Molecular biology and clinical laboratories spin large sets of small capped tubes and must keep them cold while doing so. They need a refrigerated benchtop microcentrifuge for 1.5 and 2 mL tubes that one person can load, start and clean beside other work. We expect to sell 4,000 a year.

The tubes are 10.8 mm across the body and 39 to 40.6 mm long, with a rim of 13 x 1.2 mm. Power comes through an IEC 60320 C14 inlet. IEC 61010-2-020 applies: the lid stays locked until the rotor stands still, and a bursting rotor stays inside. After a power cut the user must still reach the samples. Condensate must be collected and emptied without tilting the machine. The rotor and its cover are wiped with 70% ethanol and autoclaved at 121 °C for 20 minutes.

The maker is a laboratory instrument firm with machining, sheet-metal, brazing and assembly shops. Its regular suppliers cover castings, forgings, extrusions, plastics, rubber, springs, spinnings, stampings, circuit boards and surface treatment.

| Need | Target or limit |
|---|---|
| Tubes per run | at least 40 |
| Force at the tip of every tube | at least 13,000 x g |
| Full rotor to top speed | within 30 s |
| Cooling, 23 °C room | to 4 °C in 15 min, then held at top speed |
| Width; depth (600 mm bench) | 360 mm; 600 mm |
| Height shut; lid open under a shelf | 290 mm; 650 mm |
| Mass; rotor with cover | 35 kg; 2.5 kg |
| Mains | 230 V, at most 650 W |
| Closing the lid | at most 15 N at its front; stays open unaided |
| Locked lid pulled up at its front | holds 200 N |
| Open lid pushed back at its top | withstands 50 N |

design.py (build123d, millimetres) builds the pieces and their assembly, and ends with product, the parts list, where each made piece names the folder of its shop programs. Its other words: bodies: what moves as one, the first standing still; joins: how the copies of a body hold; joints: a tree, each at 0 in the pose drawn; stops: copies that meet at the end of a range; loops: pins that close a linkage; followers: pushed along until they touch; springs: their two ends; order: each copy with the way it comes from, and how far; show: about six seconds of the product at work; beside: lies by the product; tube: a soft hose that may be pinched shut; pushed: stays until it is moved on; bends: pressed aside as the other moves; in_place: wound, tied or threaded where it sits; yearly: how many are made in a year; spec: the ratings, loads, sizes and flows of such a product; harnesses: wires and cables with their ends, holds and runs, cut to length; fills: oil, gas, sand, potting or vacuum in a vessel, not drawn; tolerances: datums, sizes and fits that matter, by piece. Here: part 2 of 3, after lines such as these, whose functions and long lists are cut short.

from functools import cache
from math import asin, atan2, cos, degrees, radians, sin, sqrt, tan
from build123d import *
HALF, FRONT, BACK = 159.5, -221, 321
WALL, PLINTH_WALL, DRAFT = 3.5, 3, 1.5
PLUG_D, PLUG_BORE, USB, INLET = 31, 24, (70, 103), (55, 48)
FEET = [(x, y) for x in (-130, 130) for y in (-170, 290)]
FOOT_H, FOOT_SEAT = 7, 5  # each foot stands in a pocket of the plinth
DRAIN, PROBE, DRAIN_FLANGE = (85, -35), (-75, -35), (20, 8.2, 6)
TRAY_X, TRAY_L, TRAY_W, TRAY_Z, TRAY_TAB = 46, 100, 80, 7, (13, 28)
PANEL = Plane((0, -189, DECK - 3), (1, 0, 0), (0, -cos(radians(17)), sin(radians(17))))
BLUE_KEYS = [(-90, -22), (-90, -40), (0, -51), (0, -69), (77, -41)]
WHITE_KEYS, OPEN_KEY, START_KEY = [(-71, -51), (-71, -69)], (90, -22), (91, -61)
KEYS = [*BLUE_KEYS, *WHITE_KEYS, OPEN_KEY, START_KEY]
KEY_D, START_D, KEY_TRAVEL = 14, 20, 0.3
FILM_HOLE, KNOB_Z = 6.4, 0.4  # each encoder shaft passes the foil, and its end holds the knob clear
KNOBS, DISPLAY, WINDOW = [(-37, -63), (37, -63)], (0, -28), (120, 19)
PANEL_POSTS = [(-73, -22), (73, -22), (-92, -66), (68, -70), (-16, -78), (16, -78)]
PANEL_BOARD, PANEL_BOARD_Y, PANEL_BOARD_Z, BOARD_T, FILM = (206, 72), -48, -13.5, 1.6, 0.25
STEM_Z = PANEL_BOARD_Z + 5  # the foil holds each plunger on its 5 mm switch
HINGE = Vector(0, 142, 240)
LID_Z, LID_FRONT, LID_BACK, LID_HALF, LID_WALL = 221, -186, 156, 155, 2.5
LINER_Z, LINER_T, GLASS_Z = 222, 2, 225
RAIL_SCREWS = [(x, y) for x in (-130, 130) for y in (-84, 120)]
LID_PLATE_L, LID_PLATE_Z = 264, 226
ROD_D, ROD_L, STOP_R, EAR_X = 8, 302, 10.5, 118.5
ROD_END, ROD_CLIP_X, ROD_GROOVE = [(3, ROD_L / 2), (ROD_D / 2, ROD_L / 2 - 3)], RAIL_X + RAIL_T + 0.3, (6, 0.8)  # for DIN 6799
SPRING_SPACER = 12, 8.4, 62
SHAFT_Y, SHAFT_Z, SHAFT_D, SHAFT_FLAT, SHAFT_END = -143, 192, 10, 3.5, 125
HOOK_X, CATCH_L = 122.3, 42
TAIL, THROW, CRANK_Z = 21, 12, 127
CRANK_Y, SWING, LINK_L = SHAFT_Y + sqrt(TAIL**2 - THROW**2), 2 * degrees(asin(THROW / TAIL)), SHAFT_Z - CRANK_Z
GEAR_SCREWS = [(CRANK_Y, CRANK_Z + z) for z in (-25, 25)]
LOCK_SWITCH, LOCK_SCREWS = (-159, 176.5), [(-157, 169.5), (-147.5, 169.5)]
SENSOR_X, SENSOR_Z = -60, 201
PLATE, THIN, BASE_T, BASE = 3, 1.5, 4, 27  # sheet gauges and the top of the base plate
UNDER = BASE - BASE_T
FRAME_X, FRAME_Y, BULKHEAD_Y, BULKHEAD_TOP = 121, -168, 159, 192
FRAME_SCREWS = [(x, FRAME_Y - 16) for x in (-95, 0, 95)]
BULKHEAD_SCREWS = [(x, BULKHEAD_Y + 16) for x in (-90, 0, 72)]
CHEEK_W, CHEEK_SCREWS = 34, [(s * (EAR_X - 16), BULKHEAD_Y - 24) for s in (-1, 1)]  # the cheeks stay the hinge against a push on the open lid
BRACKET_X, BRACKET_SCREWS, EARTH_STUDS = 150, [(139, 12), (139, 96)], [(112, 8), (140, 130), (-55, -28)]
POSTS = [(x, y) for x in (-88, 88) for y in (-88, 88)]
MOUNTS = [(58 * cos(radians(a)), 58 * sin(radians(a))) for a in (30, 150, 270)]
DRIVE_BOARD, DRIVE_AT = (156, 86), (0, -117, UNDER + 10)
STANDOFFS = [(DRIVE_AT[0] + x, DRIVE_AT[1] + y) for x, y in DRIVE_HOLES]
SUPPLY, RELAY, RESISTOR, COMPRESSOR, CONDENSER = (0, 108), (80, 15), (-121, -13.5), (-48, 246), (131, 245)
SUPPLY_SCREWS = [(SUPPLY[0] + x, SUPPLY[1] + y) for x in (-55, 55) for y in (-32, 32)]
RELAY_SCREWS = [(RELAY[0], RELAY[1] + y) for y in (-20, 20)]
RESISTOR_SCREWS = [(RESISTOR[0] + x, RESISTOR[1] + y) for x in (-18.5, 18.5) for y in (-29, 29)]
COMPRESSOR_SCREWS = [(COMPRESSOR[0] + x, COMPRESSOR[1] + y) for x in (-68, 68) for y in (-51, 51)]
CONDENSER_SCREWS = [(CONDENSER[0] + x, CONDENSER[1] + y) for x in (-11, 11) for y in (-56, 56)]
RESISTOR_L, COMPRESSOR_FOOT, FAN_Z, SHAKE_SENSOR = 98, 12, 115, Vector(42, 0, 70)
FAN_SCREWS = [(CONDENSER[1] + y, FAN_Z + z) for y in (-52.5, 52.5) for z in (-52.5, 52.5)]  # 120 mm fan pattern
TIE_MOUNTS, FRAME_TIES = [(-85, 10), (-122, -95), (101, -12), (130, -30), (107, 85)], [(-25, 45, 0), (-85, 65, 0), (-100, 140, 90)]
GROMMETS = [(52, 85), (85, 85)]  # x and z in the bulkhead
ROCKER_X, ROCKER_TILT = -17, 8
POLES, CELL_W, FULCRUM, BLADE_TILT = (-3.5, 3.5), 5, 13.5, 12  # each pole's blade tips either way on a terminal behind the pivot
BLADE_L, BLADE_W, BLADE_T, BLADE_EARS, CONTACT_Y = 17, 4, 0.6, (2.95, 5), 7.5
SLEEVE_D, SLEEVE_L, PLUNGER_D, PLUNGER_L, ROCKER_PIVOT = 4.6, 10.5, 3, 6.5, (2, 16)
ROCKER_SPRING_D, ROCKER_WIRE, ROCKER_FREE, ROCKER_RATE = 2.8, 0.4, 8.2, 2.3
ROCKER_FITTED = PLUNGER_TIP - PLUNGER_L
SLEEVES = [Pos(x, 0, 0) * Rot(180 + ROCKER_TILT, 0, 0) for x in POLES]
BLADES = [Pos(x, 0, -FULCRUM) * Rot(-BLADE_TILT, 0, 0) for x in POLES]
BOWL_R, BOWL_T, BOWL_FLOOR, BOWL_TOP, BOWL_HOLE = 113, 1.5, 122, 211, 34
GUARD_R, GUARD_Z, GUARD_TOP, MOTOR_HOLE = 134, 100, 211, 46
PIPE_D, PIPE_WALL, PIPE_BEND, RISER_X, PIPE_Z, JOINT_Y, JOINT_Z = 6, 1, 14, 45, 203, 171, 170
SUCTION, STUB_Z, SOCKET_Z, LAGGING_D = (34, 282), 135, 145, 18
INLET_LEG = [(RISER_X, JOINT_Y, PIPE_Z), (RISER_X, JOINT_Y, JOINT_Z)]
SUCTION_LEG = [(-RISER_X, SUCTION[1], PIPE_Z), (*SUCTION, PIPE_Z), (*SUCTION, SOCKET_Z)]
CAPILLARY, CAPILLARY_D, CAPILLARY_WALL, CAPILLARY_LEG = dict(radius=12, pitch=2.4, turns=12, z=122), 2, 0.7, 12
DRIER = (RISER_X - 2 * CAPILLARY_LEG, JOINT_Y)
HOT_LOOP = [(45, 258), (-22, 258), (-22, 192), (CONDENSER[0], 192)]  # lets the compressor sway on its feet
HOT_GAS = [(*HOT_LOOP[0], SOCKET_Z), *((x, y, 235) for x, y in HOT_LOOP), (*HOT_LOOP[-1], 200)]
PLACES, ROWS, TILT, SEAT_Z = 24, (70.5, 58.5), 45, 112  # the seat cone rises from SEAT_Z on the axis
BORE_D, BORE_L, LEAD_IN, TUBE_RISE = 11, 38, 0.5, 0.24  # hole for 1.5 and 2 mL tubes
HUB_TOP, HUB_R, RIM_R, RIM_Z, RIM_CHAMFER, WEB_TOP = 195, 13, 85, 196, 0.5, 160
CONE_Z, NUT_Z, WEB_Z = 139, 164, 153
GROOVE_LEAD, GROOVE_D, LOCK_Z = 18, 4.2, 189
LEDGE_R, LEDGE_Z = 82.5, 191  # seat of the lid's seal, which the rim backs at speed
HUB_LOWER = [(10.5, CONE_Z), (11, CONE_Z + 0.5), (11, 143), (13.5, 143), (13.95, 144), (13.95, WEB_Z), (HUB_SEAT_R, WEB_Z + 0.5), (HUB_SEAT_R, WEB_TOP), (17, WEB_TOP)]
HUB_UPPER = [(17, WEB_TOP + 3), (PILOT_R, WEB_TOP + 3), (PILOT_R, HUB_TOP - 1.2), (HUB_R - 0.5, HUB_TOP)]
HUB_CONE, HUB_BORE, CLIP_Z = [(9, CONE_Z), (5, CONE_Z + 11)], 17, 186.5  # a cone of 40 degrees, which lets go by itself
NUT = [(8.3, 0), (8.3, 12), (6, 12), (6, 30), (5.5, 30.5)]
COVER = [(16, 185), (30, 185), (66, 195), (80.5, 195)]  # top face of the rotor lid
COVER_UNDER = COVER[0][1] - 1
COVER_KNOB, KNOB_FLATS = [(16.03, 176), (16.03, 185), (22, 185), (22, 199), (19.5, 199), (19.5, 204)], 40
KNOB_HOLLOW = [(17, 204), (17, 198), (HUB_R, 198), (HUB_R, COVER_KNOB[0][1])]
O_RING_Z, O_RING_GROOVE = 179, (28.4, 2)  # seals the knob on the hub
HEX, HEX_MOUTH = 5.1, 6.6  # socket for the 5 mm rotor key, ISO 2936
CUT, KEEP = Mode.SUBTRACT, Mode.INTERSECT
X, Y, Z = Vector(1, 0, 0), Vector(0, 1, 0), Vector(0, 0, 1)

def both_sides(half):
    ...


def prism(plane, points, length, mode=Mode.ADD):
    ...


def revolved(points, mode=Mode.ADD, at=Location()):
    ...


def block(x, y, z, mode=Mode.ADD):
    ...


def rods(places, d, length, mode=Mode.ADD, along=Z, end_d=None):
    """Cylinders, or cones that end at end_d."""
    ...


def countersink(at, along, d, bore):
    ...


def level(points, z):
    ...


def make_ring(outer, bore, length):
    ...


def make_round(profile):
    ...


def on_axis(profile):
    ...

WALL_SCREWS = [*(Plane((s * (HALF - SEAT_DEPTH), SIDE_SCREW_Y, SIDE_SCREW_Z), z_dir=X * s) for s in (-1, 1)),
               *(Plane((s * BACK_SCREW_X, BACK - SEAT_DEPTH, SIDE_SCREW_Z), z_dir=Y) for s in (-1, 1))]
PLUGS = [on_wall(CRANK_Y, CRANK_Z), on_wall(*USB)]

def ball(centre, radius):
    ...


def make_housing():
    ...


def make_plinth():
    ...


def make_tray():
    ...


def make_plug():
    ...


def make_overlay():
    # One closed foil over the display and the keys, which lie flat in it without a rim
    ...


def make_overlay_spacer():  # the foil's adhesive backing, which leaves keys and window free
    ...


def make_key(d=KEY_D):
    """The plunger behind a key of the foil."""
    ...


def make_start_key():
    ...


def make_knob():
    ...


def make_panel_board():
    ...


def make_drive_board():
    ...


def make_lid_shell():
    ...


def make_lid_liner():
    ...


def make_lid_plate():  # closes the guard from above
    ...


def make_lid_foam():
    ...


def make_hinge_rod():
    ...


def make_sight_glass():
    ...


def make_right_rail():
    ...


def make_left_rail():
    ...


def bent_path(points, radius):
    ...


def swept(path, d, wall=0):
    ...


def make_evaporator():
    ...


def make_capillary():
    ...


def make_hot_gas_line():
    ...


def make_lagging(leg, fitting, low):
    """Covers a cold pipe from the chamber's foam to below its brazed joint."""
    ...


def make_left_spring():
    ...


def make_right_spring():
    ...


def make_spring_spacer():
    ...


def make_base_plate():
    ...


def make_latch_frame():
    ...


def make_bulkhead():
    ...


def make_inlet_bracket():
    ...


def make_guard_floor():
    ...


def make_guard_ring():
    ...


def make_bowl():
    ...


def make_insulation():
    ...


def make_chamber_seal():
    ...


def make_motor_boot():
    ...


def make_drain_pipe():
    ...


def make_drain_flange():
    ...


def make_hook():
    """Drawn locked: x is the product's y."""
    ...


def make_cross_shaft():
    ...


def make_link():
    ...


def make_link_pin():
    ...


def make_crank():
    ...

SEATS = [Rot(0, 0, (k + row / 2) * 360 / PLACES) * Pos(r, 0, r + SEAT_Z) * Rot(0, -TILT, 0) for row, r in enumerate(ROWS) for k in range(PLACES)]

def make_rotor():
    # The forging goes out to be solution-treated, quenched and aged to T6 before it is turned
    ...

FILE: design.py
def make_hub():
    r = HUB_BORE / 2
    with BuildPart() as hub:
        revolved([*HUB_LOWER, *HUB_UPPER, (r, HUB_TOP), (r, NUT_Z), (5, NUT_Z), *HUB_CONE[::-1]])
        rods([(0, 0, CLIP_Z)], 17.8, 1.3, CUT)  # groove for DIN 472
        add(Pos(0, 0, WEB_Z - 0.9) * make_ring(30, 27, 0.9), mode=CUT)  # groove for the circlip
        spiral = Edge.make_helix(GROOVE_LEAD, HUB_TOP - LOCK_Z + 3.4, HUB_R + 0.1, (0, 0, LOCK_Z - 0.4))
        groove = Solid.sweep(Face(Wire.make_circle(GROOVE_D / 2, Plane(spiral @ 0, z_dir=spiral % 0))), spiral, is_frenet=True)
        for a in (0, 120, 240):  # three spiral grooves, each ending behind a hump in a pocket
            add(Rot(0, 0, a) * groove, mode=CUT)
            for k in range(3):
                add(Rot(0, 0, a - 4 * k) * ball(spiral @ 0 + Z * 0.2 * k, GROOVE_D / 2 + 0.05), mode=CUT)
    return hub.part


def make_rotor_nut():
    with BuildPart() as nut:
        revolved(on_axis(NUT))
        rods([(0, 0)], 8, 11.5, CUT)  # M8
        rods([(0, 0)], 6.8, 21, CUT)
        with BuildSketch(Plane.XY.offset(21)):
            RegularPolygon(HEX / 2, 6, major_radius=False)
        extrude(amount=10, mode=CUT)
        countersink((0, 0, NUT[-1][1]), -Z, HEX_MOUTH, 4)
    return nut.part


def make_rotor_lid():
    return make_round(COVER + [(r + shift, z - 1) for (r, z), shift in zip(COVER[::-1], (0, 0.2, 0.2, 0))])


def make_rotor_lid_seal():
    r, z = COVER[-1]
    lip = [(r + 0.2, z - 2), (r - 1.3, LEDGE_Z - 0.2, 0.3), (r - 0.4, LEDGE_Z - 0.9, 0.4), (LEDGE_R - 0.2, z - 2, 1)]
    return make_round([(r - 2, z), (r, z), (r, z - 1), (r - 2, z - 1), (r - 2, z - 2), *lip, (LEDGE_R - 0.2, z + 1.2, 0.8), (r - 2, z + 1.2)])


LOCK_PINS = [Rot(0, 0, a) * Pos(HUB_R - 1.1, 0, LOCK_Z + 0.3) * Rot(0, 90, 0) for a in (0, 120, 240)]


def make_rotor_lid_knob():
    with BuildPart() as knob:
        revolved(COVER_KNOB + KNOB_HOLLOW)
        with BuildSketch(Plane.XY.offset(COVER_KNOB[0][1])):
            RegularPolygon(KNOB_FLATS / 2, 9, major_radius=False, rotation=20)
        extrude(amount=30, mode=KEEP)
        rods([(0, 0, O_RING_Z - O_RING_GROOVE[1] / 2)], *O_RING_GROOVE, CUT)
        add([pin * Solid.make_cylinder(1.5, 12) for pin in LOCK_PINS], mode=CUT)
        add(Pos(0, 0, COVER_UNDER - 0.9) * make_ring(34, 31, 0.9), mode=CUT)  # groove for the circlip
    return knob.part


# Bought parts

def make_screw(name):
    kind, size = name.split()
    d, length = map(float, size.lstrip("M").split("x"))
    head = {"ISO7380": [(0.95 * d - 0.45 * (d > 5), 0), (0.95 * d - 0.45 * (d > 5), 0.1 * d), (0.75 * d, 0.38 * d), (0.4 * d, 0.55 * d)],
            "ISO4762": [(0.75 * d + 0.5, 0), (0.75 * d + 0.5, d)], "ISO10642": [(1.12 * d, 0)]}.get(kind, [(0.95 * d, 0), (0.95 * d, 0.45 * d), (0.6 * d, 0.8 * d)])
    with BuildPart() as screw:
        revolved(on_axis([(d / 2, -length), (d / 2, -0.62 * d * (kind == "ISO10642")), *head]))
        with BuildSketch(Plane.XY.offset(head[-1][1])):
            RegularPolygon(0.34 * d, 6)
        extrude(amount=-0.35 * d, mode=CUT)
    return screw.part


def make_hexagon(flats, bore, length):
    with BuildPart() as nut:
        with BuildSketch():
            RegularPolygon(flats / 2, 6, major_radius=False)
            Circle(bore / 2, mode=CUT)
        extrude(amount=length)
    return nut.part


def make_circlip(outer, bore, thickness):
    with BuildPart() as clip:
        add(make_ring(outer, bore, thickness))
        block((0, outer), (-2.5, 2.5), (0, thickness), CUT)
    return clip.part


def make_box(x, y, z, bore=0):
    with BuildPart() as box:
        block((-x / 2, x / 2), (-y / 2, y / 2), (0, z))
        if bore:
            rods([(0, 0, 1)], bore, z, CUT)
    return box.part


def make_drive_motor():
    with BuildPart() as motor:
        revolved([(0, 32), (40, 32, 3), (40, 114, 6), (20, 114), (20, 132), (7.1, 132), (7.1, 60), (0, 60)])
        for x, y in MOUNTS:
            with BuildSketch(Plane.XY.offset(BASE + 20)):
                SlotCenterPoint((0.8 * x, 0.8 * y), (x, y), 20)
            extrude(amount=4)
        rods(level(MOUNTS, BASE + 20), 6.6, 4, CUT)
        block((35, 42), (-9, 9), (61, 79))
        rods([SHAKE_SENSOR], 5, 8, CUT, -X)
    return motor.part


def make_gear_motor():
    with BuildPart() as motor:
        block((94, 111), (CRANK_Y - 17, CRANK_Y + 17), (68, CRANK_Z + 30))
        rods([(94, CRANK_Y, 81)], 24, 26, along=-X)
        rods([(111, *p) for p in GEAR_SCREWS], 8, FRAME_X - PLATE - 111, along=X)
        rods([(110, *p) for p in GEAR_SCREWS], 3, 9, CUT, X)
        rods([(100, CRANK_Y, CRANK_Z)], 6.1, 11, CUT, X)
    return motor.part


def make_d_shaft(length, flat_length, flat, d=6):
    with BuildPart() as shaft:
        rods([(0, 0)], d, length)
        block((-3, 3), (flat, 3), (length - flat_length, length), CUT)
    return shaft.part


def make_lock_switch():
    y, z = LOCK_SWITCH
    with BuildPart() as switch:
        block((-FRAME_X - 6.4, -FRAME_X), (y - 3, y + 17), (z - 10, z))
        rods([(-FRAME_X, *p) for p in LOCK_SCREWS], 2.3, 7, CUT, -X)
        rods([(-FRAME_X - 3.2, y, z - 3.5)], 3.1, 3.5, CUT)
    return switch.part


def make_lid_sensor():
    with BuildPart() as sensor:
        block((-12, 12), (0, 6.4), (-4, 10))
        rods([(-7, 0), (7, 0)], 2.3, 7, CUT, Y)
    return sensor.part


def socket(x, y, z, length):
    """An upright solder socket for 6 mm tube, whose floor is at z."""
    rods([(x, y, z + 8)], 8, length, along=-Z)
    rods([(x, y, z)], PIPE_D + 0.1, 8, CUT)
    rods([(x, y, z)], 4.4, length - 10, CUT, -Z)


def make_compressor():
    x, y = COMPRESSOR
    with BuildPart() as unit:
        with BuildSketch(Plane((x, y, BASE + 8))):
            SlotOverall(160, 120)
        extrude(amount=155)
        fillet(unit.edges().filter_by(Plane.XY), 40)
        block((x - 78, x + 78), (y - 60, y + 60), (BASE + 8, BASE + 11))
        rods(level(COMPRESSOR_SCREWS, BASE), 20, COMPRESSOR_FOOT)  # rubber feet with steel sleeves
        rods(level(COMPRESSOR_SCREWS, BASE), 6.6, COMPRESSOR_FOOT, CUT)
        block((x + 70, x + 98), (y - 22, y + 18), (70, 115))  # starter and overload cut-out
        for stub in (SUCTION, HOT_LOOP[0]):
            rods([(*stub, STUB_Z)], 7, 35, along=Vector(COMPRESSOR) - Vector(stub))
            socket(*stub, SOCKET_Z, 23)
        # Process tube: the circuit is tested, evacuated and charged here; then it is pinched and brazed shut
        add(swept(Wire(bent_path([(x - 70, y, STUB_Z), (x - 94, y, STUB_Z), (x - 94, y, 195)], 12)), PIPE_D, PIPE_WALL))
        prism(Plane((x - 94, y + 4, 195), X, -Y), both_sides([(PIPE_D / 2 + 0.2, 0), (PIPE_WALL, 5), (PIPE_WALL, 14)]), 8)
    return unit.part


def make_condenser():
    x, y = CONDENSER
    with BuildPart() as unit:
        block((x - 17, x + 17), (y - 61, y + 61), (BASE, 195))
        block((x - 17, x + 17), (y - 50, y + 50), (BASE, BASE + 8), CUT)
        with Locations((x + 17, y, FAN_Z)), GridLocations(0, 4, 1, 25):  # air ways between the fins
            Box(80, 3, 145, mode=CUT)
        rods(level(CONDENSER_SCREWS, BASE), 4, 8, CUT)
        rods([(x - 17, *p) for p in FAN_SCREWS], 4, 8, CUT, X)
        add(swept(Wire(bent_path([(x, y - 55, 40), (x - 30, y - 55, 40), (x - 45, JOINT_Y, 40), (*DRIER, 40)], 10)), 6))
        socket(*DRIER, 46, 18)
        socket(*HOT_GAS[-1], 18)
    return unit.part


def make_fan():
    with BuildPart() as fan:
        with BuildSketch():
            RectangleRounded(120, 120, 6)
            Circle(57, mode=CUT)
            Circle(22)
            with GridLocations(105, 105, 2, 2):
                Circle(2.25, mode=CUT)
        extrude(amount=25)
        with Locations((0, 0, 12.5)), PolarLocations(38, 7):
            Box(39, 26, 1.5, rotation=(40, 0, 0))
    return fan.part


def make_supply():
    with BuildPart() as unit:
        add(Pos(*SUPPLY, BASE) * make_box(130, 86, 43))
        rods(level(SUPPLY_SCREWS, BASE), 4, 7, CUT)
    return unit.part


def make_flanged_unit(at, body, flange, screws):
    with BuildPart() as unit:
        add([Pos(*at, BASE) * make_box(*size) for size in (body, flange)])
        rods(level(screws, BASE), 4.5, flange[2], CUT)
    return unit.part


def snap_in(width, height, depth, rim, face):
    """A body that snaps into the inlet bracket, with its rim on z = 0."""
    block((-width / 2, width / 2), (-height / 2, height / 2), (-depth, 0))
    block((-width / 2 - rim, width / 2 + rim), (-height / 2 - 2, height / 2 + 2), (0, face))
    prism(Plane.XZ.offset(-3), both_sides([(width / 2, -6), (width / 2 + 0.6, -THIN)]), 6)


def make_inlet():
    with BuildPart() as inlet:
        snap_in(53.8, 27.3, 26, 3, 2.5)
        prism(Plane.XY.offset(2.5), [(8.7, -12), (20, -12), (25, -7), (25, 7), (20, 12), (8.7, 12)], -17, CUT)
        for x, y in ((15, -7), (19, 0), (15, 7)):  # C14 pins
            block((x - 2, x + 2), (y - 1, y + 1), (-15, -2 if y else 0))
        block((-7, 6), (-11, 11), (2.5, 3.5))  # fuse drawer
        block((ROCKER_X - 7, ROCKER_X + 7), (-10, 10), (-6, 2.5), CUT)
        rods([(ROCKER_X - ROCKER_PIVOT[1] / 2 - 0.1, 0)], ROCKER_PIVOT[0] + 0.1, ROCKER_PIVOT[1] + 0.2, CUT, X)
        floor, contact = -4.5, [(y, -y * tan(radians(BLADE_TILT))) for y in (CONTACT_Y, BLADE_L / 2)]
        for x in POLES:  # a cell for each pole, with the blade's terminal between its fixed contact and its rest
            cell = Plane((ROCKER_X + x - CELL_W / 2, 0, -FULCRUM), Y, X)
            prism(cell, both_sides([(1, -0.3), (1, floor), (CONTACT_Y, floor), *contact, (BLADE_L / 2, floor), (10, floor), (10, FULCRUM)]), CELL_W, CUT)
            rods([cell.origin], 2 * BLADE_T, CELL_W, CUT, X)
    return inlet.part


def make_rocker():
    with BuildPart() as rocker:
        prism(Plane.YZ.offset(-6.9), [(-9, -2), (9, -2), (8.8, 5.5), (0, 3.2), (-9, 3)], 13.8)
        rods([(-ROCKER_PIVOT[1] / 2, 0)], *ROCKER_PIVOT, along=X)
        with Locations(*SLEEVES):  # each guides a plunger and seats its spring
            add(Solid.make_cylinder(SLEEVE_D / 2, SLEEVE_L))
            add(Solid.make_cylinder(PLUNGER_D / 2 + 0.05, SLEEVE_L), mode=CUT)
    return rocker.part


def make_rocker_plunger():
    with BuildPart() as plunger:
        rods([(0, 0)], PLUNGER_D, PLUNGER_L - PLUNGER_D / 2)
        with Locations((0, 0, PLUNGER_L - PLUNGER_D / 2)):
            Sphere(PLUNGER_D / 2)
    return plunger.part


def make_contact_blade():
    with BuildPart() as blade:
        add(make_box(BLADE_W, BLADE_L, BLADE_T))
        rods([(0.1 - CELL_W / 2, 0)], 2 * BLADE_T, CELL_W - 0.2, along=X)  # the bead on which it rocks
        for s in (-1, 1):  # ears, by which the rocker's sleeve forces a stuck contact open
            block((-1, 1), (s * BLADE_EARS[0], s * (BLADE_EARS[0] + BLADE_T)), (0, BLADE_EARS[1]))
    return blade.part


def make_usb_socket():
    with BuildPart() as usb:
        snap_in(14.8, 14.8, 18, 2, 1)
        prism(Plane.XY.offset(1), both_sides([(4.2, -3.9), (4.2, 2.4), (2.7, 3.9)]), -9, CUT)  # USB-B
    return usb.part


def make_display():
    with BuildPart() as display:
        add([make_box(WINDOW[0] + 8, WINDOW[1] + 6, 9.5), make_box(WINDOW[0] - 1, WINDOW[1] - 1, 12.5)])
    return display.part


def make_tie_mount():
    with BuildPart() as mount:
        add([make_box(19, 19, 1.5), make_box(8, 8, 5)])
        block((-4, 4), (-2.5, 2.5), (1.5, 3.5), CUT)
    return mount.part


def stand(points, z, down=False):
    return [Pos(x, y, z) * Rot(180 * down, 0, 0) for x, y in points]


def facing(at, way):
    return Plane(Vector(at), z_dir=way).location


def across(x, y, z):
    """A place whose own x, y and z are the product's y, z and x."""
    return Plane((x, y, z), Y, X).location


def on_panel(points, z=0, down=False):
    return [PANEL.location * place for place in stand(points, z, down)]


OPEN = Pos(HINGE) * Rot(-90, 0, 0) * Pos(-HINGE)
SWITCH = across(BRACKET_X, INLET[0] + ROCKER_X, INLET[1])
ASIDE = Pos(60, BACK + 100, 204) * Rot(180, 0, 0)
SCREWS = {"Chassis screw": "ISO7380 M4x8", "Mount screw": "ISO7380 M6x10", "Compressor screw": "ISO7380 M6x25", "Foot screw": "ISO7380 M4x25",
          "Fan screw": "ISO4762 M4x30", "Board screw": "ISO7380 M3x5", "Panel screw": "ISO10642 M3x8", "Gear motor screw": "ISO10642 M3x8",
          "Switch screw": "ISO4762 M2x10", "Stop screw": "ISO4762 M4x10", "Rail screw": "TAPPING 4.2x13", "Hook screw": "ISO7380 M4x10", "Housing screw": "ISO7380 M4x8"}

if __name__ == "__main__":
    screw = {name: make_screw(size) for name, size in SCREWS.items()}
    with BuildPart() as tube:  # 1.5 mL snap-cap tube, its rim on z = 0
        revolved([(0, -37.8), (1.9, -37.8, 1.5), (5.4, -20), (5.4, 0), (6.5, 0), (6.5, 1.2), (0, 1.2)])
        prism(Plane.XY.offset(1.2), [(-9.5, -2.5, 1), (0, -7.2, 6), (9.5, -2.2, 1), (9.5, 2.2, 1), (0, 7.2, 6), (-9.5, 2.5, 1)], 1.4)
        rods([(0, 0, 2)], 7.5, 1, CUT)
    key, hook, pin, plug, knob = make_key(), make_hook(), make_link_pin(), make_plug(), make_knob()
    bush = make_round([(5.03, -4), (6.02, -4), (6.02, 0), (8, 0), (8, 1), (5.03, 1)])
    foot = make_round([(4.5, 0), (10, 0), (11, FOOT_H), (2.2, FOOT_H), (2.2, FOOT_SEAT), (4.5, FOOT_SEAT)])
    reducer = Pos(INLET_LEG[-1]) * make_round([(1.05, -7), (2, -7), (4, -1), (4, 8), (3.05, 8), (3.05, 0), (1.05, 0)])
    compressor = make_compressor()
    grommet = make_round([(9, -1.5), (13, -1.5), (13, 0), (11, 0), (11, PLATE), (13, PLATE), (13, PLATE + 1.5), (9, PLATE + 1.5)])
    assembly = Compound(children=[
        Location() * make_base_plate(),  # Base plate-1
        Location() * make_housing(),  # Housing-1
        Location() * make_plinth(),  # Plinth-1
        *[p * foot for p in stand(FEET, 0)],  # Foot
        Pos(TRAY_X + TRAY_L / 2, DRAIN[1], TRAY_Z) * make_tray(),  # Drip tray-1
        *[p.location * plug for p in PLUGS],  # Side plug
        *[p.offset(-2.7).location * make_ring(30, PLUG_BORE + 1, 1.2) for p in PLUGS],  # Plug gasket
        Location() * make_latch_frame(),  # Latch frame-1
        Location() * make_bulkhead(),  # Bulkhead-1
        Location() * make_inlet_bracket(),  # Inlet bracket-1
        *[p * make_hexagon(10, 6, GUARD_Z - PLATE - BASE) for p in stand(POSTS, BASE)],  # Post
        Pos(0, 0, GUARD_Z - PLATE) * make_guard_floor(),  # Guard floor-1
        Pos(0, 0, GUARD_Z) * make_guard_ring(),  # Guard ring-1
        Location() * make_insulation(),  # Insulation-1
        Location() * make_bowl(),  # Bowl-1
        Location() * make_chamber_seal(),  # Chamber seal-1
        Location() * make_motor_boot(),  # Motor boot-1
        Pos(*DRAIN, 10) * make_drain_pipe(),  # Drain pipe-1
        stand([DRAIN], BOWL_FLOOR - BOWL_T, True)[0] * make_drain_flange(),  # Drain flange-1
        Pos(*PROBE, BOWL_FLOOR) * make_round(on_axis([(4, -28), (4, 0), (6, 0), (5, 3)])),  # Temperature probe-1
        Location() * make_evaporator(),  # Evaporator-1
        Pos(RISER_X - CAPILLARY_LEG, JOINT_Y + CAPILLARY["radius"]) * make_capillary(),  # Capillary-1
        Location() * make_hot_gas_line(),  # Hot gas line-1
        Pos(*DRIER, 46) * make_round([(2.2, 0), (3, 0), (3, 12), (8, 17), (8, 52), (2, 57), (2, 64), (1.05, 64), (1.05, 56), (7, 51), (7, 18), (2.2, 13)]),  # Drier-1
        Location() * reducer,  # Reducer-1
        Location() * compressor,  # Compressor-1
        Location() * make_lagging(INLET_LEG, reducer, JOINT_Z - 7),  # Inlet lagging-1
        Location() * make_lagging(SUCTION_LEG, compressor, STUB_Z - 10),  # Suction lagging-1
        Location() * make_condenser(),  # Condenser-1
        across(CONDENSER[0] - 42, CONDENSER[1], FAN_Z) * make_fan(),  # Fan-1
        *[p * make_round(on_axis([(3, 7.5), (3, 0), (10, 0), (10, 20), (3, 20), (3, 12.5)])) for p in stand(MOUNTS, BASE)],  # Motor mount

        Location() * make_drive_motor(),  # Drive motor-1
        Location() * make_round(on_axis([(7, 60), (7, CONE_Z - 5), (9, CONE_Z - 5), *HUB_CONE, (4.95, HUB_CONE[1][1]), (4.95, NUT_Z - 6), (4, NUT_Z - 5), (4, NUT_Z + 9)])),  # Drive shaft-1
        facing(SHAKE_SENSOR, X) * make_round(on_axis([(2.5, -6), (2.5, 0), (8, 0), (8, 12)])),  # Imbalance sensor-1
        Location() * make_rotor(),  # Rotor-1
        Location() * make_hub(),  # Hub-1
        Pos(0, 0, NUT_Z) * make_rotor_nut(),  # Rotor nut-1
        Pos(0, 0, CLIP_Z) * make_circlip(17.8, 14.5, 1),  # Nut circlip-1
        Pos(0, 0, WEB_Z - 0.8) * make_circlip(31.6, 27, 0.8),  # Hub circlip-1
        *[seat * Pos(0, 0, TUBE_RISE) * tube.part for seat in SEATS[:PLACES]],  # Outer tube
        *[seat * Pos(0, 0, TUBE_RISE) * tube.part for seat in SEATS[PLACES:]],  # Inner tube
        ASIDE * make_rotor_lid(),  # Rotor lid-1
        ASIDE * make_rotor_lid_knob(),  # Rotor lid knob-1
        ASIDE * make_rotor_lid_seal(),  # Rotor lid seal-1
        ASIDE * Pos(0, 0, O_RING_Z) * Solid.make_torus(HUB_R + 0.75, 0.75),  # Knob O-ring-1
        ASIDE * Pos(0, 0, COVER_UNDER - 0.8) * make_circlip(35.6, 31, 0.8),  # Knob circlip-1
        *[ASIDE * p * make_round(on_axis([(1.5, 0), (1.5, 4), (1.54, 4.5), (1.54, 8)])) for p in LOCK_PINS],  # Lock pin
        OPEN * make_lid_shell(),  # Lid shell-1
        OPEN * make_lid_liner(),  # Lid liner-1
        OPEN * make_lid_foam(),  # Lid foam-1
        OPEN * Pos(0, 0, LID_PLATE_Z) * make_lid_plate(),  # Lid plate-1
        OPEN * Pos(0, 0, GLASS_Z) * make_sight_glass(),  # Sight glass-1
        OPEN * Pos(SENSOR_X, -151, LINER_Z + LINER_T) * make_ring(10, 0, 5),  # Lid magnet-1
        OPEN * make_left_rail(),  # Left rail-1
        OPEN * make_right_rail(),  # Right rail-1
        facing(HINGE, X) * make_hinge_rod(),  # Hinge rod-1
        *[Plane(HINGE + X * s * ROD_CLIP_X, -Z, X * s).location * make_circlip(12, ROD_GROOVE[0], 0.7) for s in (-1, 1)],  # Rod clip
        *[facing(HINGE + (s * EAR_X, -STOP_R, 0), X * s) * screw["Stop screw"] for s in (-1, 1)],  # Stop screw
        *[facing(HINGE + (s * (EAR_X - PLATE), -STOP_R, 0), X * -s) * make_hexagon(7, 4, 5) for s in (-1, 1)],  # Stop nut
        *[facing(HINGE + X * s * (EAR_X - PLATE), X * -s) * make_ring(*SPRING_SPACER[:2], 4.5) for s in (-1, 1)],  # Spring collar
        across(PLATE - EAR_X, HINGE.Y, HINGE.Z) * make_left_spring(),  # Left spring-1
        across(EAR_X - PLATE, HINGE.Y, HINGE.Z) * make_right_spring(),  # Right spring-1
        facing(HINGE - X * SPRING_SPACER[2] / 2, X) * make_spring_spacer(),  # Spring spacer-1
        Pos(0, SHAFT_Y, SHAFT_Z) * Rot(-SWING, 0, 0) * make_cross_shaft(),  # Cross shaft-1
        *[facing((s * FRAME_X, SHAFT_Y, SHAFT_Z), X * s) * bush for s in (-1, 1)],  # Shaft bush
        *[across(x, SHAFT_Y, SHAFT_Z) * Rot(0, 0, -SWING) * hook for x in (-HOOK_X - PLATE, HOOK_X)],  # Hook
        *[facing((s * (HOOK_X + PLATE), SHAFT_Y, SHAFT_Z), X * s) * make_ring(12, 4.3, 1) for s in (-1, 1)],  # Hook washer
        across(HOOK_X + PLATE + 0.35, CRANK_Y, CRANK_Z - THROW + LINK_L / 2) * make_link(),  # Link-1
        *[across(HOOK_X + PLATE, CRANK_Y, z - THROW) * pin for z in (CRANK_Z, SHAFT_Z)],  # Link pin
        across(HOOK_X + PLATE, CRANK_Y, CRANK_Z) * make_crank(),  # Crank-1
        facing((HOOK_X + PLATE - 9, CRANK_Y + 7.5, CRANK_Z), Y) * make_round(on_axis([(1.5, -5), (1.5, 0)])),  # Set screw-1
        Location() * make_gear_motor(),  # Latch motor-1
        across(100, CRANK_Y, CRANK_Z) * Rot(0, 0, -90) * make_d_shaft(20, 8, 2.5),  # Latch motor shaft-1
        Location() * make_lock_switch(),  # Lock switch-1
        Pos(-FRAME_X - 3.2, LOCK_SWITCH[0], LOCK_SWITCH[1] - 1.1) * make_round([(0, 0), (1.5, 0), (1.5, 3.6, 1), (0, 3.6)]),  # Lock switch button-1
        Pos(SENSOR_X, FRAME_Y + PLATE, SENSOR_Z) * make_lid_sensor(),  # Lid sensor-1
        PANEL.location * make_overlay_spacer(),  # Overlay spacer-1
        PANEL.offset(FILM).location * make_overlay(),  # Overlay-1
        *[p * key for p in on_panel(BLUE_KEYS)],  # Blue key
        *[p * key for p in on_panel(WHITE_KEYS)],  # White key
        on_panel([OPEN_KEY])[0] * key,  # Open key-1
        on_panel([START_KEY])[0] * make_start_key(),  # Start key-1
        *[p * knob for p in on_panel(KNOBS, KNOB_Z)],  # Knob
        *[p * make_ring(10, 9.24, 3) for p in on_panel(KNOBS, KNOB_Z + 3)],  # Knob clip
        on_panel([(0, PANEL_BOARD_Y)], PANEL_BOARD_Z - BOARD_T)[0] * make_panel_board(),  # Panel board-1
        on_panel([DISPLAY], PANEL_BOARD_Z)[0] * make_display(),  # Display-1
        *[p * make_box(6, 6, 3.5, 3.6) for p in on_panel(KEYS, PANEL_BOARD_Z)],  # Key switch
        *[p * make_ring(3.5, 0, 2.7) for p in on_panel(KEYS, STEM_Z, True)],  # Key switch plunger
        *[p * make_box(12, 12, 7, 6.1) for p in on_panel(KNOBS, PANEL_BOARD_Z)],  # Encoder
        *[p * make_d_shaft(28.5, 13.5, 1.5) for p in on_panel(KNOBS, PANEL_BOARD_Z + 1)],  # Encoder shaft
        *[p * make_hexagon(5.5, 3, -PANEL_BOARD_Z - WALL) for p in on_panel(PANEL_POSTS, PANEL_BOARD_Z)],  # Panel spacer
        Pos(DRIVE_AT) * make_drive_board(),  # Drive board-1
        *[p * make_ring(4.2, 3, 10) for p in stand(STANDOFFS, UNDER)],  # Standoff
        Location() * make_supply(),  # Power supply-1
        Location() * make_flanged_unit(RELAY, (21, 30, 15), (21, 50, 3), RELAY_SCREWS),  # Compressor relay-1
        Location() * make_flanged_unit(RESISTOR, (27, RESISTOR_L, 24), (47.5, RESISTOR_L, 3), RESISTOR_SCREWS),  # Brake resistor-1
        across(BRACKET_X, *INLET) * make_inlet(),  # Mains inlet-1
        SWITCH * make_rocker(),  # Mains rocker-1
        *[SWITCH * p * make_ring(ROCKER_SPRING_D, ROCKER_SPRING_D - 2 * ROCKER_WIRE, ROCKER_FITTED) for p in SLEEVES],  # Rocker spring
        *[SWITCH * p * Pos(0, 0, ROCKER_FITTED) * make_rocker_plunger() for p in SLEEVES],  # Rocker plunger
        *[SWITCH * p * make_contact_blade() for p in BLADES],  # Contact blade
        across(BRACKET_X, *USB) * make_usb_socket(),  # USB socket-1
        *[p * make_ring(4, 0, 12) for p in stand(EARTH_STUDS, UNDER)],  # Earth stud
        *[p * make_ring(8, 4.3, 0.5) for p in stand(EARTH_STUDS, BASE + 1)],  # Earth washer
        *[p * make_hexagon(7, 4, 3.2) for p in stand(EARTH_STUDS, BASE + 1.5)],  # Earth nut
        *[p * make_tie_mount() for p in stand(TIE_MOUNTS, BASE) + [Plane((x, FRAME_Y + PLATE, z), Z, Y).location * Rot(0, 0, a) for x, z, a in FRAME_TIES]],  # Tie mount
        *[facing((x, BULKHEAD_Y, z), -Y) * grommet for x, z in GROMMETS],  # Grommet
        *[p * screw["Chassis screw"] for p in stand(FRAME_SCREWS + BULKHEAD_SCREWS + RELAY_SCREWS + RESISTOR_SCREWS, BASE + PLATE)],  # Chassis screw
        *[p * screw["Chassis screw"] for p in stand(BRACKET_SCREWS, BASE + THIN) + stand(SUPPLY_SCREWS + CONDENSER_SCREWS, UNDER, True)],  # Chassis screw
        *[p * screw["Chassis screw"] for p in stand(CHEEK_SCREWS, BASE + PLATE)],  # Chassis screw
        *[p * screw["Mount screw"] for p in stand(MOUNTS + POSTS, UNDER, True) + stand(MOUNTS, BASE + 24) + stand(POSTS, GUARD_Z)],  # Mount screw
        *[p * screw["Compressor screw"] for p in stand(COMPRESSOR_SCREWS, UNDER, True)],  # Compressor screw
        *[p * make_hexagon(10, 6, 7) for p in stand(COMPRESSOR_SCREWS, BASE + COMPRESSOR_FOOT)],  # Compressor nut
        *[p * screw["Foot screw"] for p in stand(FEET, FOOT_SEAT, True)],  # Foot screw
        *[facing((CONDENSER[0] - 42, *p), -X) * screw["Fan screw"] for p in FAN_SCREWS],  # Fan screw
        *[p * screw["Board screw"] for p in stand(STANDOFFS, DRIVE_AT[2] + BOARD_T) + on_panel(PANEL_POSTS, PANEL_BOARD_Z - BOARD_T, True)],  # Board screw
        *[p * screw["Panel screw"] for p in on_panel(PANEL_POSTS, -0.1)],  # Panel screw
        *[facing((FRAME_X, *p), X) * screw["Gear motor screw"] for p in GEAR_SCREWS],  # Gear motor screw
        *[facing((-FRAME_X - 6.4, *p), -X) * screw["Switch screw"] for p in LOCK_SCREWS],  # Switch screw
        *[facing((SENSOR_X + x, FRAME_Y + PLATE + 6.4, SENSOR_Z), Y) * screw["Switch screw"] for x in (-7, 7)],  # Switch screw
        *[OPEN * p * screw["Rail screw"] for p in stand(RAIL_SCREWS, LID_Z, True)],  # Rail screw
        *[facing((s * (HOOK_X + PLATE + 1), SHAFT_Y, SHAFT_Z), X * s) * screw["Hook screw"] for s in (-1, 1)],  # Hook screw
        *[p.location * screw["Housing screw"] for p in WALL_SCREWS],  # Housing screw
    ])


def copies(name, *numbers):
    return [f"{name}-{n}" for n in numbers]


def every(name, last, first=1):
    return copies(name, *range(first, last + 1))


def made(material, finish, *names, folder=None, **more):
    return {name: {"folder": folder or name.lower().replace(" ", "_"), "material": material, "finish": finish, **more} for name in names}


def bought(what, material, finish, grams, *threads, **more):
    return {"bought": what, "material": material, "finish": finish, "grams": grams, **({"threads": list(threads)} if threads else {}), **more}


def thread(d, start, step, male=False):
    return {"male": male, "d": d, "pitch": {3: 0.5, 4: 0.7, 5: 0.8, 6: 1, 8: 1.25}[d], "from": Vector(start), "to": Vector(start) + step}


def put(names, way=Z, travel=40, **more):
    return {"put": [names] if isinstance(names, str) else names, "from": way, "travel": travel, **more}


def joint(name, kind, on, at, axis, **more):
    return {"name": name, "type": kind, "on": on, "moves": name, "at": Vector(at), "axis": axis, **more}


def joins(names, to, how):
    return [[name, to, how] for name in names]


def end(on, by, at, out, row, pitch=1.5):
    return {"on": f"{on}-1", "by": by, "at": Vector(at), "out": Vector(out).normalized(), "row": row, "pitch": pitch}


def on_board(ref, board="Drive board-1"):
    return {"board": board, "ref": ref}


def earth(n, out):
    return {"on": f"Earth stud-{n}", "by": "ring M4", "at": (*EARTH_STUDS[n - 1], BASE), "out": out, "row": Z}


def tie(n, along):
    places = level(TIE_MOUNTS, BASE + 8.5) + [(x, FRAME_Y + PLATE + 7, z) for x, z, _ in FRAME_TIES]
    return {"tie": f"Tie mount-{n}", "at": places[n - 1], "along": along}


def wires(a, b, size, amps, nets, first=1):
    """One wire for each net:colour, from pin first of a onward, to pin 1 of b onward."""
    return [[net, f"{a}.{first + k}", f"{b}.{1 + k}", f"{size} {colour}", amps] for k, (net, colour) in enumerate(n.split(":") for n in nets.split())]


def act(name, joint, grip, at, by, *curve, source="worked"):
    return {"act": name, "joint": joint, "from": curve[0][0], "to": curve[-1][0], "grip": grip, "at": at, "hold": "Housing-1", "by": by, "curve": curve, "source": source}


def key_press(n):
    return act("key press", f"key {n}", KEY_CAPS[n - 1], on_panel(KEYS, FILM)[n - 1].position, ["snap dome of the bought switch", "stretch of the foil"],
               (0, 0.3), (0.15, 3.3), (0.25, 2.6), (KEY_TRAVEL, 4))


def where(place, *point):
    return (place * Pos(point)).position


WHITE, GREY, BLUE, BLACK, ZINC, STAINLESS = "#e3e6e6 plastic", "#9aa6aa plastic", "#1c3aa0 plastic", "black plastic", "zinc steel", "stainless steel"
OUT = PANEL.z_dir
KEY_CAPS = [*every("Blue key", 5), *every("White key", 2), "Open key-1", "Start key-1"]
TUBES = every("Outer tube", PLACES) + every("Inner tube", PLACES)
TUBE_WAYS = [seat.z_axis.direction for seat in SEATS]
SAMPLE = PLACES // 4
SHUT = {"lid": 90}
INLET_MODULE = f"IEC C14 inlet module 230 V with two-pole switch (5 N; springs {ROCKER_RATE} N/mm, free length {ROCKER_FREE}) and two 4 A slow fuses"
SWITCH_PAIRS = [[f"Rocker plunger-{n}", f"Contact blade-{n}"] for n in (1, 2)]

HARNESSES = [
    {"name": "Mains", "after": "Chassis screw-14",
     "ends": {"inlet": end("Mains inlet", "spade 4.8", (BRACKET_X - 26, 46, INLET[1]), -X, Y, 10), "supply": end("Power supply", "ferrule", (50, 65, 58), -Y, X, 8),
              "relay": end("Compressor relay", "spade 4.8", (RELAY[0], RELAY[1] + 10, BASE + 15), Z, X, 10), "earth": earth(2, -Y),
              "compressor": end("Compressor", "spade 4.8", (36, 224, 85), -Y, X, 8)},
     "holds": {"fork": {"at": (52, 125, 84), "along": Y}},
     "runs": [["inlet", 75, "supply"], ["supply", 110, (48, 48, 72), (52, 75, 84), "fork"], ["relay", 130, (78, 45, 85), (58, 85, 85), "fork"], ["earth", 140, (120, 100, 70), (75, 102, 80), "fork"],
              ["fork", 95, (52, BULKHEAD_Y, 85), "compressor"]],
     "wires": [*wires("inlet", "supply", "0.75 mm2", 2.4, "L:brown N:blue"), *wires("supply", "relay", "0.75 mm2", 0.9, "L:brown"),
               *wires("relay", "compressor", "0.75 mm2", 0.9, "L_COOL:black", 2), ["N", "supply.2", "compressor.2", "0.75 mm2 blue", 0.9],
               ["PE", "earth.1", "compressor.3", "0.75 mm2 green-yellow"]]},
    {"name": "Earth", "after": "Chassis screw-14", "ends": {"inlet": end("Mains inlet", "spade 4.8", (BRACKET_X - 26, 31, INLET[1]), -X, Y), "earth": earth(1, Y)},
     "runs": [["inlet", 35, "earth"]], "wires": [["PE", "inlet.1", "earth.1", "0.75 mm2 green-yellow"]]},
    {"name": "Motor earth", "after": "Imbalance sensor-1",
     "ends": {"motor": end("Drive motor", "lead", (-40, 0, 70), -X, Z), "earth": earth(3, Y)},
     "runs": [["motor", 65, "earth"]], "wires": [["PE", "motor.1", "earth.1", "0.75 mm2 green-yellow"]]},
    {"name": "Supply", "after": "Imbalance sensor-1", "ends": {"board": on_board("J1"), "supply": end("Power supply", "ferrule", (-56, 65, 58), -Y, X, 8)},
     "holds": {"tie": tie(1, Y)}, "runs": [["board", 120, "tie", 70, "supply"]], "wires": wires("board", "supply", "AWG16 silicone", 10, "+48V:red GND:black")},
    {"name": "Motor", "after": "Imbalance sensor-1", "ends": {"board": on_board("J2"), "motor": end("Drive motor", "lead", (-11.2, -38.4, 82), (-11.2, -38.4), Z, 3.2)},
     "runs": [["board", 95, "motor"]],
     "wires": [[net, f"board.{2 * k + 1}", f"motor.{k + 1}", f"AWG16 silicone {colour}", 8] for k, (net, colour) in enumerate(zip("UVW", ("yellow", "white", "grey")))]},
    {"name": "Motor sensors", "after": "Imbalance sensor-1",
     "ends": {"board": on_board("J4"), "hall": end("Drive motor", "lead", (11.2, -38.4, 72), (11.2, -38.4), Z), "shake": end("Imbalance sensor", "lead", SHAKE_SENSOR + X * 12, X, Z)},
     "runs": [["board", 65, "hall"], ["board", 120, (58, -35, 68), "shake"]],
     "wires": wires("board", "hall", "AWG26", 0.02, "+5V:red GND:black HALL_U:yellow HALL_V:white HALL_W:grey") + wires("board", "shake", "AWG26", 0.01, "+5V:red GND:black SHAKE:violet", 6)},
    {"name": "Brake", "after": "Imbalance sensor-1", "ends": {"board": on_board("J3"), "resistor": end("Brake resistor", "lead", (RESISTOR[0], RESISTOR[1] - RESISTOR_L / 2, BASE + 9), -Y, X, 4)},
     "holds": {"tie": tie(2, Y)}, "runs": [["board", 125, (-70, -125, 62), "tie", 33, "resistor"]],
     "wires": [["DUMP", "board.1", "resistor.1", "AWG18 silicone white", 7], ["BUS", "board.3", "resistor.2", "AWG18 silicone red", 7]]},
    {"name": "Cooling", "after": "Chassis screw-14",
     "ends": {"board": on_board("J6"), "fan": end("Fan", "lead", (CONDENSER[0] - 42, 192, 80), -X, Z), "relay": end("Compressor relay", "spade 2.8", (RELAY[0], RELAY[1] - 10, BASE + 15), Z, X, 8)},
     "holds": {"tie": tie(3, Y), "rear": tie(5, Y)},
     "runs": [["board", 130, (101, -55, 45), "tie", 135, (101, 38, 76), "rear", 130, (85, BULKHEAD_Y, 85), "fan"], ["tie", 95, (100, 8, 60), (90, 6, 80), "relay"]],
     "wires": wires("board", "fan", "AWG24", 0.35, "+12V:red FAN:blue") + wires("board", "relay", "AWG24", 0.01, "COOL:orange GND:black", 3)},
    {"name": "USB", "after": "Chassis screw-14", "ends": {"board": on_board("J8"), "socket": end("USB socket", "lead", (BRACKET_X - 13, USB[0], USB[1] - 7.4), -Z, Y)},
     "holds": {"tie": tie(4, Y)}, "runs": [{"via": ["board", 115, (105, -70, 50), "tie", 130, (135, 35, 72), "socket"], "cover": "twisted"}],
     "wires": wires("board", "socket", "AWG26", 0.01, "VUSB:red USB_M:white USB_P:green GND:black")},
    {"name": "Probe", "after": "@bowl", "ends": {"board": on_board("J5"), "probe": end("Temperature probe", "lead", (*PROBE, BOWL_FLOOR - 28), -Z, X)},
     "runs": [["board", 105, "probe"]], "wires": wires("board", "probe", "AWG26", 0.001, "NTC:white GND:black")},
    {"name": "Latch", "after": "@latch",
     "ends": {"board": on_board("J7"), "motor": end("Latch motor", "lead", (68, CRANK_Y, 81), -X, Y), "lid": end("Lid sensor", "lead", (SENSOR_X - 12, FRAME_Y + 7, SENSOR_Z + 5), -X, Z),
              "lock": end("Lock switch", "solder", (-FRAME_X - 3.2, LOCK_SWITCH[0] + 7, LOCK_SWITCH[1] - 10), -Z, Y, 8)},
     "holds": {"sill": tie(6, -X), "corner": tie(7, -X), "upright": tie(8, Z)},
     "runs": [["board", 65, "motor"], ["board", 85, (10, -143, 60), "sill", 70, "corner", 135, (-118, -152, 72), (-130, -152, 100), "lock"], ["corner", 90, "upright", 85, "lid"]],
     "wires": [*wires("board", "motor", "AWG24", 0.35, "LATCH_FEED:red LATCH:blue HOME:white GND:black"), *wires("board", "lid", "AWG26", 0.01, "+5V:red LID:green GND:black", 5),
               *wires("board", "lock", "AWG26", 0.001, "PERMIT:orange ENABLE:yellow", 8)]},
    {"name": "Panel", "after": "@latch", "ends": {"board": on_board("J9"), "panel": on_board("J1", "Panel board-1")},
     "holds": {"tape": {"by": "tape", "on": "Guard ring-1", "at": (0, -GUARD_R - PLATE - 1.5, 130), "along": Z}},
     "runs": [["board", 92, "tape"],  # the loop lets the housing be lifted clear before the plug is pulled
              {"via": ["tape", 400, (-20, -165, 150), (-60, -188, 110), (-55, -190, 55), (50, -190, 55), (45, -180, 115), "panel"], "cover": "braid"}],
     "wires": wires("board", "panel", "AWG26", 0.08, "+5V:red GND:black SDA:white SCL:yellow KEY:green")},
]

product = {
    "name": "Refrigerated microcentrifuge",
    "yearly": 4000,
    "pieces": {
        **made("PC-ABS V0", WHITE, "Housing", "Lid shell", "Side plug"),
        **made("PC-ABS V0", GREY, "Plinth", "Lid liner"),
        **made("PP", GREY, "Drip tray"),
        **made("ABS", BLUE, "Knob", "Start key"),
        **made("ABS", BLUE, "Blue key", folder="key"),
        **made("ABS", "white plastic", "White key", folder="key"),
        **made("ABS", "#c4f2f2 plastic", "Open key", folder="key"),
        **made("PC", "clear", "Sight glass"),
        **made("PET", "clear", "Overlay", flexible=True),
        **made("PET", "#d5d9df plastic", "Overlay spacer"),
        **made("foam", "#d8c88a foam", "Insulation", "Lid foam"),
        **made("rubber EPDM", "black rubber", "Chamber seal", "Motor boot", "Rotor lid seal"),
        **made("galvanised steel DX51D", ZINC, "Base plate", "Latch frame", "Bulkhead", "Inlet bracket"),
        **made("structural steel S355", ZINC, "Guard floor", "Guard ring"),
        **made("stainless steel 304", STAINLESS, "Left rail", "Right rail", "Lid plate", "Hook", "Link"),
        **made("stainless steel 303", STAINLESS, "Hub", "Hinge rod"),
        **made("stainless steel 303", STAINLESS, "Rotor nut", threads=[thread(8, (0, 0, 0), Z * 11.5)]),
        **made("free-cutting steel 11SMnPb30", ZINC, "Cross shaft", "Crank"),
        **made("cold-heading steel C10C", ZINC, "Link pin", set=True),
        **made("stainless spring steel 301", STAINLESS, "Left spring", "Right spring"),
        **made("aluminium 3003-H14", "black anodised", "Bowl"),
        **made("aluminium 5052-H32", "black anodised", "Rotor lid"),
        **made("aluminium 7075-T6", "#23272e anodised", "Rotor"),  # the only rotor, so it carries no code by which others are told apart
        **made("aluminium 6061-T6", "#b01820 anodised", "Rotor lid knob"),
        **made("copper", "copper", "Evaporator", "Capillary", "Hot gas line"),
        **made("PVC", GREY, "Drain pipe", "Drain flange", "Spring spacer"),
        **made("FR4", "green plastic", "Drive board", "Panel board"),
        **{name: {"bought": size, "finish": STAINLESS} for name, size in SCREWS.items()},
        **{name: {"bought": size} for name, size in {"Stop nut": "ISO10511 M4", "Set screw": "ISO4026 M3x5", "Standoff": "STANDOFF M3x10",
                                                     "Earth stud": "STUD M4x12", "Earth nut": "ISO4032 M4", "Compressor nut": "ISO7040 M6", "Lid magnet": "MAGNET 10x5",
                                                     "Rod clip": "DIN6799 6"}.items()},
        "Knob O-ring": {"bought": "ORING 26x1.5", "material": "rubber EPDM"},
        "Outer tube": bought("microtube 1.5 mL, green", "PP medical", "#3fbf8f plastic", 1.1, prop=True),
        "Inner tube": bought("microtube 1.5 mL, natural", "PP medical", "#c9d3d6 plastic", 1.1, prop=True),
        "Foot": bought("screw-on rubber foot 22 x 7 with steel washer", "rubber", "black rubber", 4),
        "Post": bought("hexagon spacer M6 x 70, female both ends", "steel", ZINC, 42, thread(6, (0, 0, 0), Z * 14), thread(6, (0, 0, 70), Z * -14)),
        "Panel spacer": bought("hexagon spacer M3 x 10, tapped through", "brass", "brass", 1.3, thread(3, (0, 0, 0), Z * 10)),
        "Motor mount": bought("rubber buffer 20 x 20, M6 female both ends, 45 Shore A", "rubber NR", "black rubber", 18, thread(6, (0, 0, 0), Z * 7.5), thread(6, (0, 0, 20), Z * -7.5)),
        "Drive motor": bought("brushless centrifuge motor 48 V 450 W with Hall sensors and cone shaft", "aluminium", "aluminium", 2400, thread(5, SHAKE_SENSOR, X * -8)),
        "Drive shaft": bought("brushless centrifuge motor 48 V 450 W with Hall sensors and cone shaft", "steel", STAINLESS, 120, thread(8, (0, 0, NUT_Z + 9), Z * -14, True)),
        "Imbalance sensor": bought("vibration sensor 5 V with M5 stud", "steel", STAINLESS, 15, thread(5, (0, 0, 0), Z * -6, True)),
        "Temperature probe": bought("NTC probe 10k, 8 mm", "stainless steel", STAINLESS, 6),
        "Compressor": bought("hermetic compressor R290 230 V 130 W with starter, overload cut-out, process tube and rubber feet", "steel", "black paint", 6200),
        "Condenser": bought("finned tube condenser 122 x 168 x 34", "copper", "blackened steel", 900, *[thread(4, p, Z * 8) for p in level(CONDENSER_SCREWS, BASE)],
                            *[thread(4, (CONDENSER[0] - 17, *p), X * 8) for p in FAN_SCREWS]),
        "Fan": bought("fan 120 x 25, 12 V 4 W", "PBT", BLACK, 160),
        "Drier": bought("copper filter drier 10 g, 6 to 2 mm", "copper", "copper", 20),
        "Reducer": bought("copper solder reducer 6 to 2 mm", "copper", "copper", 3),
        "Inlet lagging": bought("self-adhesive closed-cell foam tape 3 x 25, 0.3 m", "foam", "black foam", 1),
        "Suction lagging": bought("self-adhesive closed-cell foam tape 3 x 25, 1 m", "foam", "black foam", 4),
        "Nut circlip": bought("constant-section bore circlip 17 x 1, 1.65 wide, without lugs", "stainless steel", STAINLESS, 0.7, flexible=True),
        "Hub circlip": bought("light-duty shaft circlip 28 x 0.8", "stainless steel", STAINLESS, 1.3, flexible=True),
        "Knob circlip": bought("light-duty shaft circlip 32 x 0.8", "stainless steel", STAINLESS, 1.5, flexible=True),
        "Lock pin": bought("ISO 8741 grooved pin 3 x 8", "stainless steel", STAINLESS, 0.4),
        "Spring collar": bought("round spacer 12 x 8.4 x 4.5", "PA6", BLACK, 0.3),
        "Knob clip": bought("compression ring clip for a 6 mm knob", "spring steel", "blackened steel", 0.3, flexible=True),
        "Plug gasket": bought("self-adhesive foam washer 30 x 25 x 1.2", "foam", "black foam", 0.05),
        "Shaft bush": bought("flanged plain bearing 10 x 12 x 5", "acetal", BLACK, 0.4),
        "Hook washer": bought("ISO 7093 washer M4", "stainless steel", STAINLESS, 0.8),
        "Earth washer": bought("DIN 6798 toothed lock washer M4", "stainless steel", STAINLESS, 0.1),
        "Latch motor": bought("flat spur gear motor 12 V 4 W, 2 Nm, with home switch", "steel", ZINC, 190, *[thread(3, (FRAME_X - PLATE, *p), X * -8) for p in GEAR_SCREWS]),
        "Latch motor shaft": bought("flat spur gear motor 12 V 4 W, 2 Nm, with home switch", "steel", STAINLESS, 5),
        "Lock switch": bought("long-stroke microswitch 30 V 1 A, trips at 0.6 of 2.4 mm", "PBT", BLACK, 2),
        "Lock switch button": bought("long-stroke microswitch 30 V 1 A, trips at 0.6 of 2.4 mm", "PBT", "red plastic", 0.1),
        "Lid sensor": bought("flange Hall switch 5 V, programmable, output high at the magnet", "PBT", BLACK, 3),  # its threshold is taught with the lid 2 mm ajar
        "Display": bought("backlit LCD module 128 x 25, I2C, 5 V 0.3 W", "glass", "#b5d8f5 plastic", 45),
        "Key switch": bought("tact switch 6 x 6 x 5, 0.3 mm, 2.5 N", "PBT", BLACK, 0.2),
        "Key switch plunger": bought("tact switch 6 x 6 x 5, 0.3 mm, 2.5 N", "PBT", BLACK, 0.05),
        "Encoder": bought("rotary encoder 12 mm, 24 detents", "PBT", BLACK, 3),
        "Encoder shaft": bought("rotary encoder 12 mm, 24 detents", "aluminium", "aluminium", 2),
        "Power supply": bought("enclosed power supply 230 V to 48 V 500 W", "aluminium", "aluminium", 600, *[thread(4, p, Z * 7) for p in level(SUPPLY_SCREWS, BASE)]),
        "Compressor relay": bought("solid state relay 230 V 10 A, 5 V input", "PBT", BLACK, 30),
        "Brake resistor": bought("aluminium-housed resistor 6.8 ohm, 98 x 47.5, 20 kJ pulse, with thermal fuse 184 C 10 A in series", "aluminium", "aluminium", 180),
        "Mains inlet": bought(INLET_MODULE, "PA6", BLACK, 40),
        "Mains rocker": bought(INLET_MODULE, "PA6", BLACK, 2),
        "Rocker spring": bought(INLET_MODULE, "spring steel", STAINLESS, 0.1),
        "Rocker plunger": bought(INLET_MODULE, "PA6", "white plastic", 0.04),
        "Contact blade": bought(INLET_MODULE, "brass", "silver", 0.4),
        "USB socket": bought("snap-in USB-B socket with leads", "PA6", BLACK, 8),
        "Tie mount": bought("adhesive cable tie mount 19 x 19", "PA6", "white plastic", 1),
        "Grommet": bought("rubber grommet for a 22 mm hole", "rubber", "black rubber", 2),
    },
    "bodies": {
        "frame": ["Base plate-1"],
        "lid": ["Lid shell-1", "Lid plate-1", "Lid liner-1", "Lid foam-1", "Sight glass-1", "Lid magnet-1", "Left rail-1", "Right rail-1", *every("Rail screw", 4)],
        "hooks": ["Cross shaft-1", *every("Hook", 2), *every("Hook washer", 2), *every("Hook screw", 2), "Link pin-2"],
        "latch": ["Latch motor shaft-1", "Crank-1", "Set screw-1", "Link pin-1"],
        "link": ["Link-1"],
        "lock button": ["Lock switch button-1"],
        "spindle": ["Drive shaft-1"],
        "rotor": ["Rotor-1", "Hub-1", "Hub circlip-1", "Nut circlip-1", *TUBES[:SAMPLE], *TUBES[SAMPLE + 1:]],
        "nut": ["Rotor nut-1"],
        "tube": [TUBES[SAMPLE]],
        "tray": ["Drip tray-1"],
        "mains": ["Mains rocker-1", *every("Rocker spring", 2)],
        **{f"plunger {n}": [f"Rocker plunger-{n}"] for n in (1, 2)},
        **{f"blade {n}": [f"Contact blade-{n}"] for n in (1, 2)},
        **{f"plug {n}": [f"Side plug-{n}", f"Plug gasket-{n}"] for n in (1, 2)},
        **{f"knob {n}": [f"Knob-{n}", f"Knob clip-{n}", f"Encoder shaft-{n}"] for n in (1, 2)},
        **{f"key {n}": [cap] for n, cap in enumerate(KEY_CAPS, 1)},
        **{f"switch {n}": [plunger] for n, plunger in enumerate(every("Key switch plunger", len(KEYS)), 1)},
    },
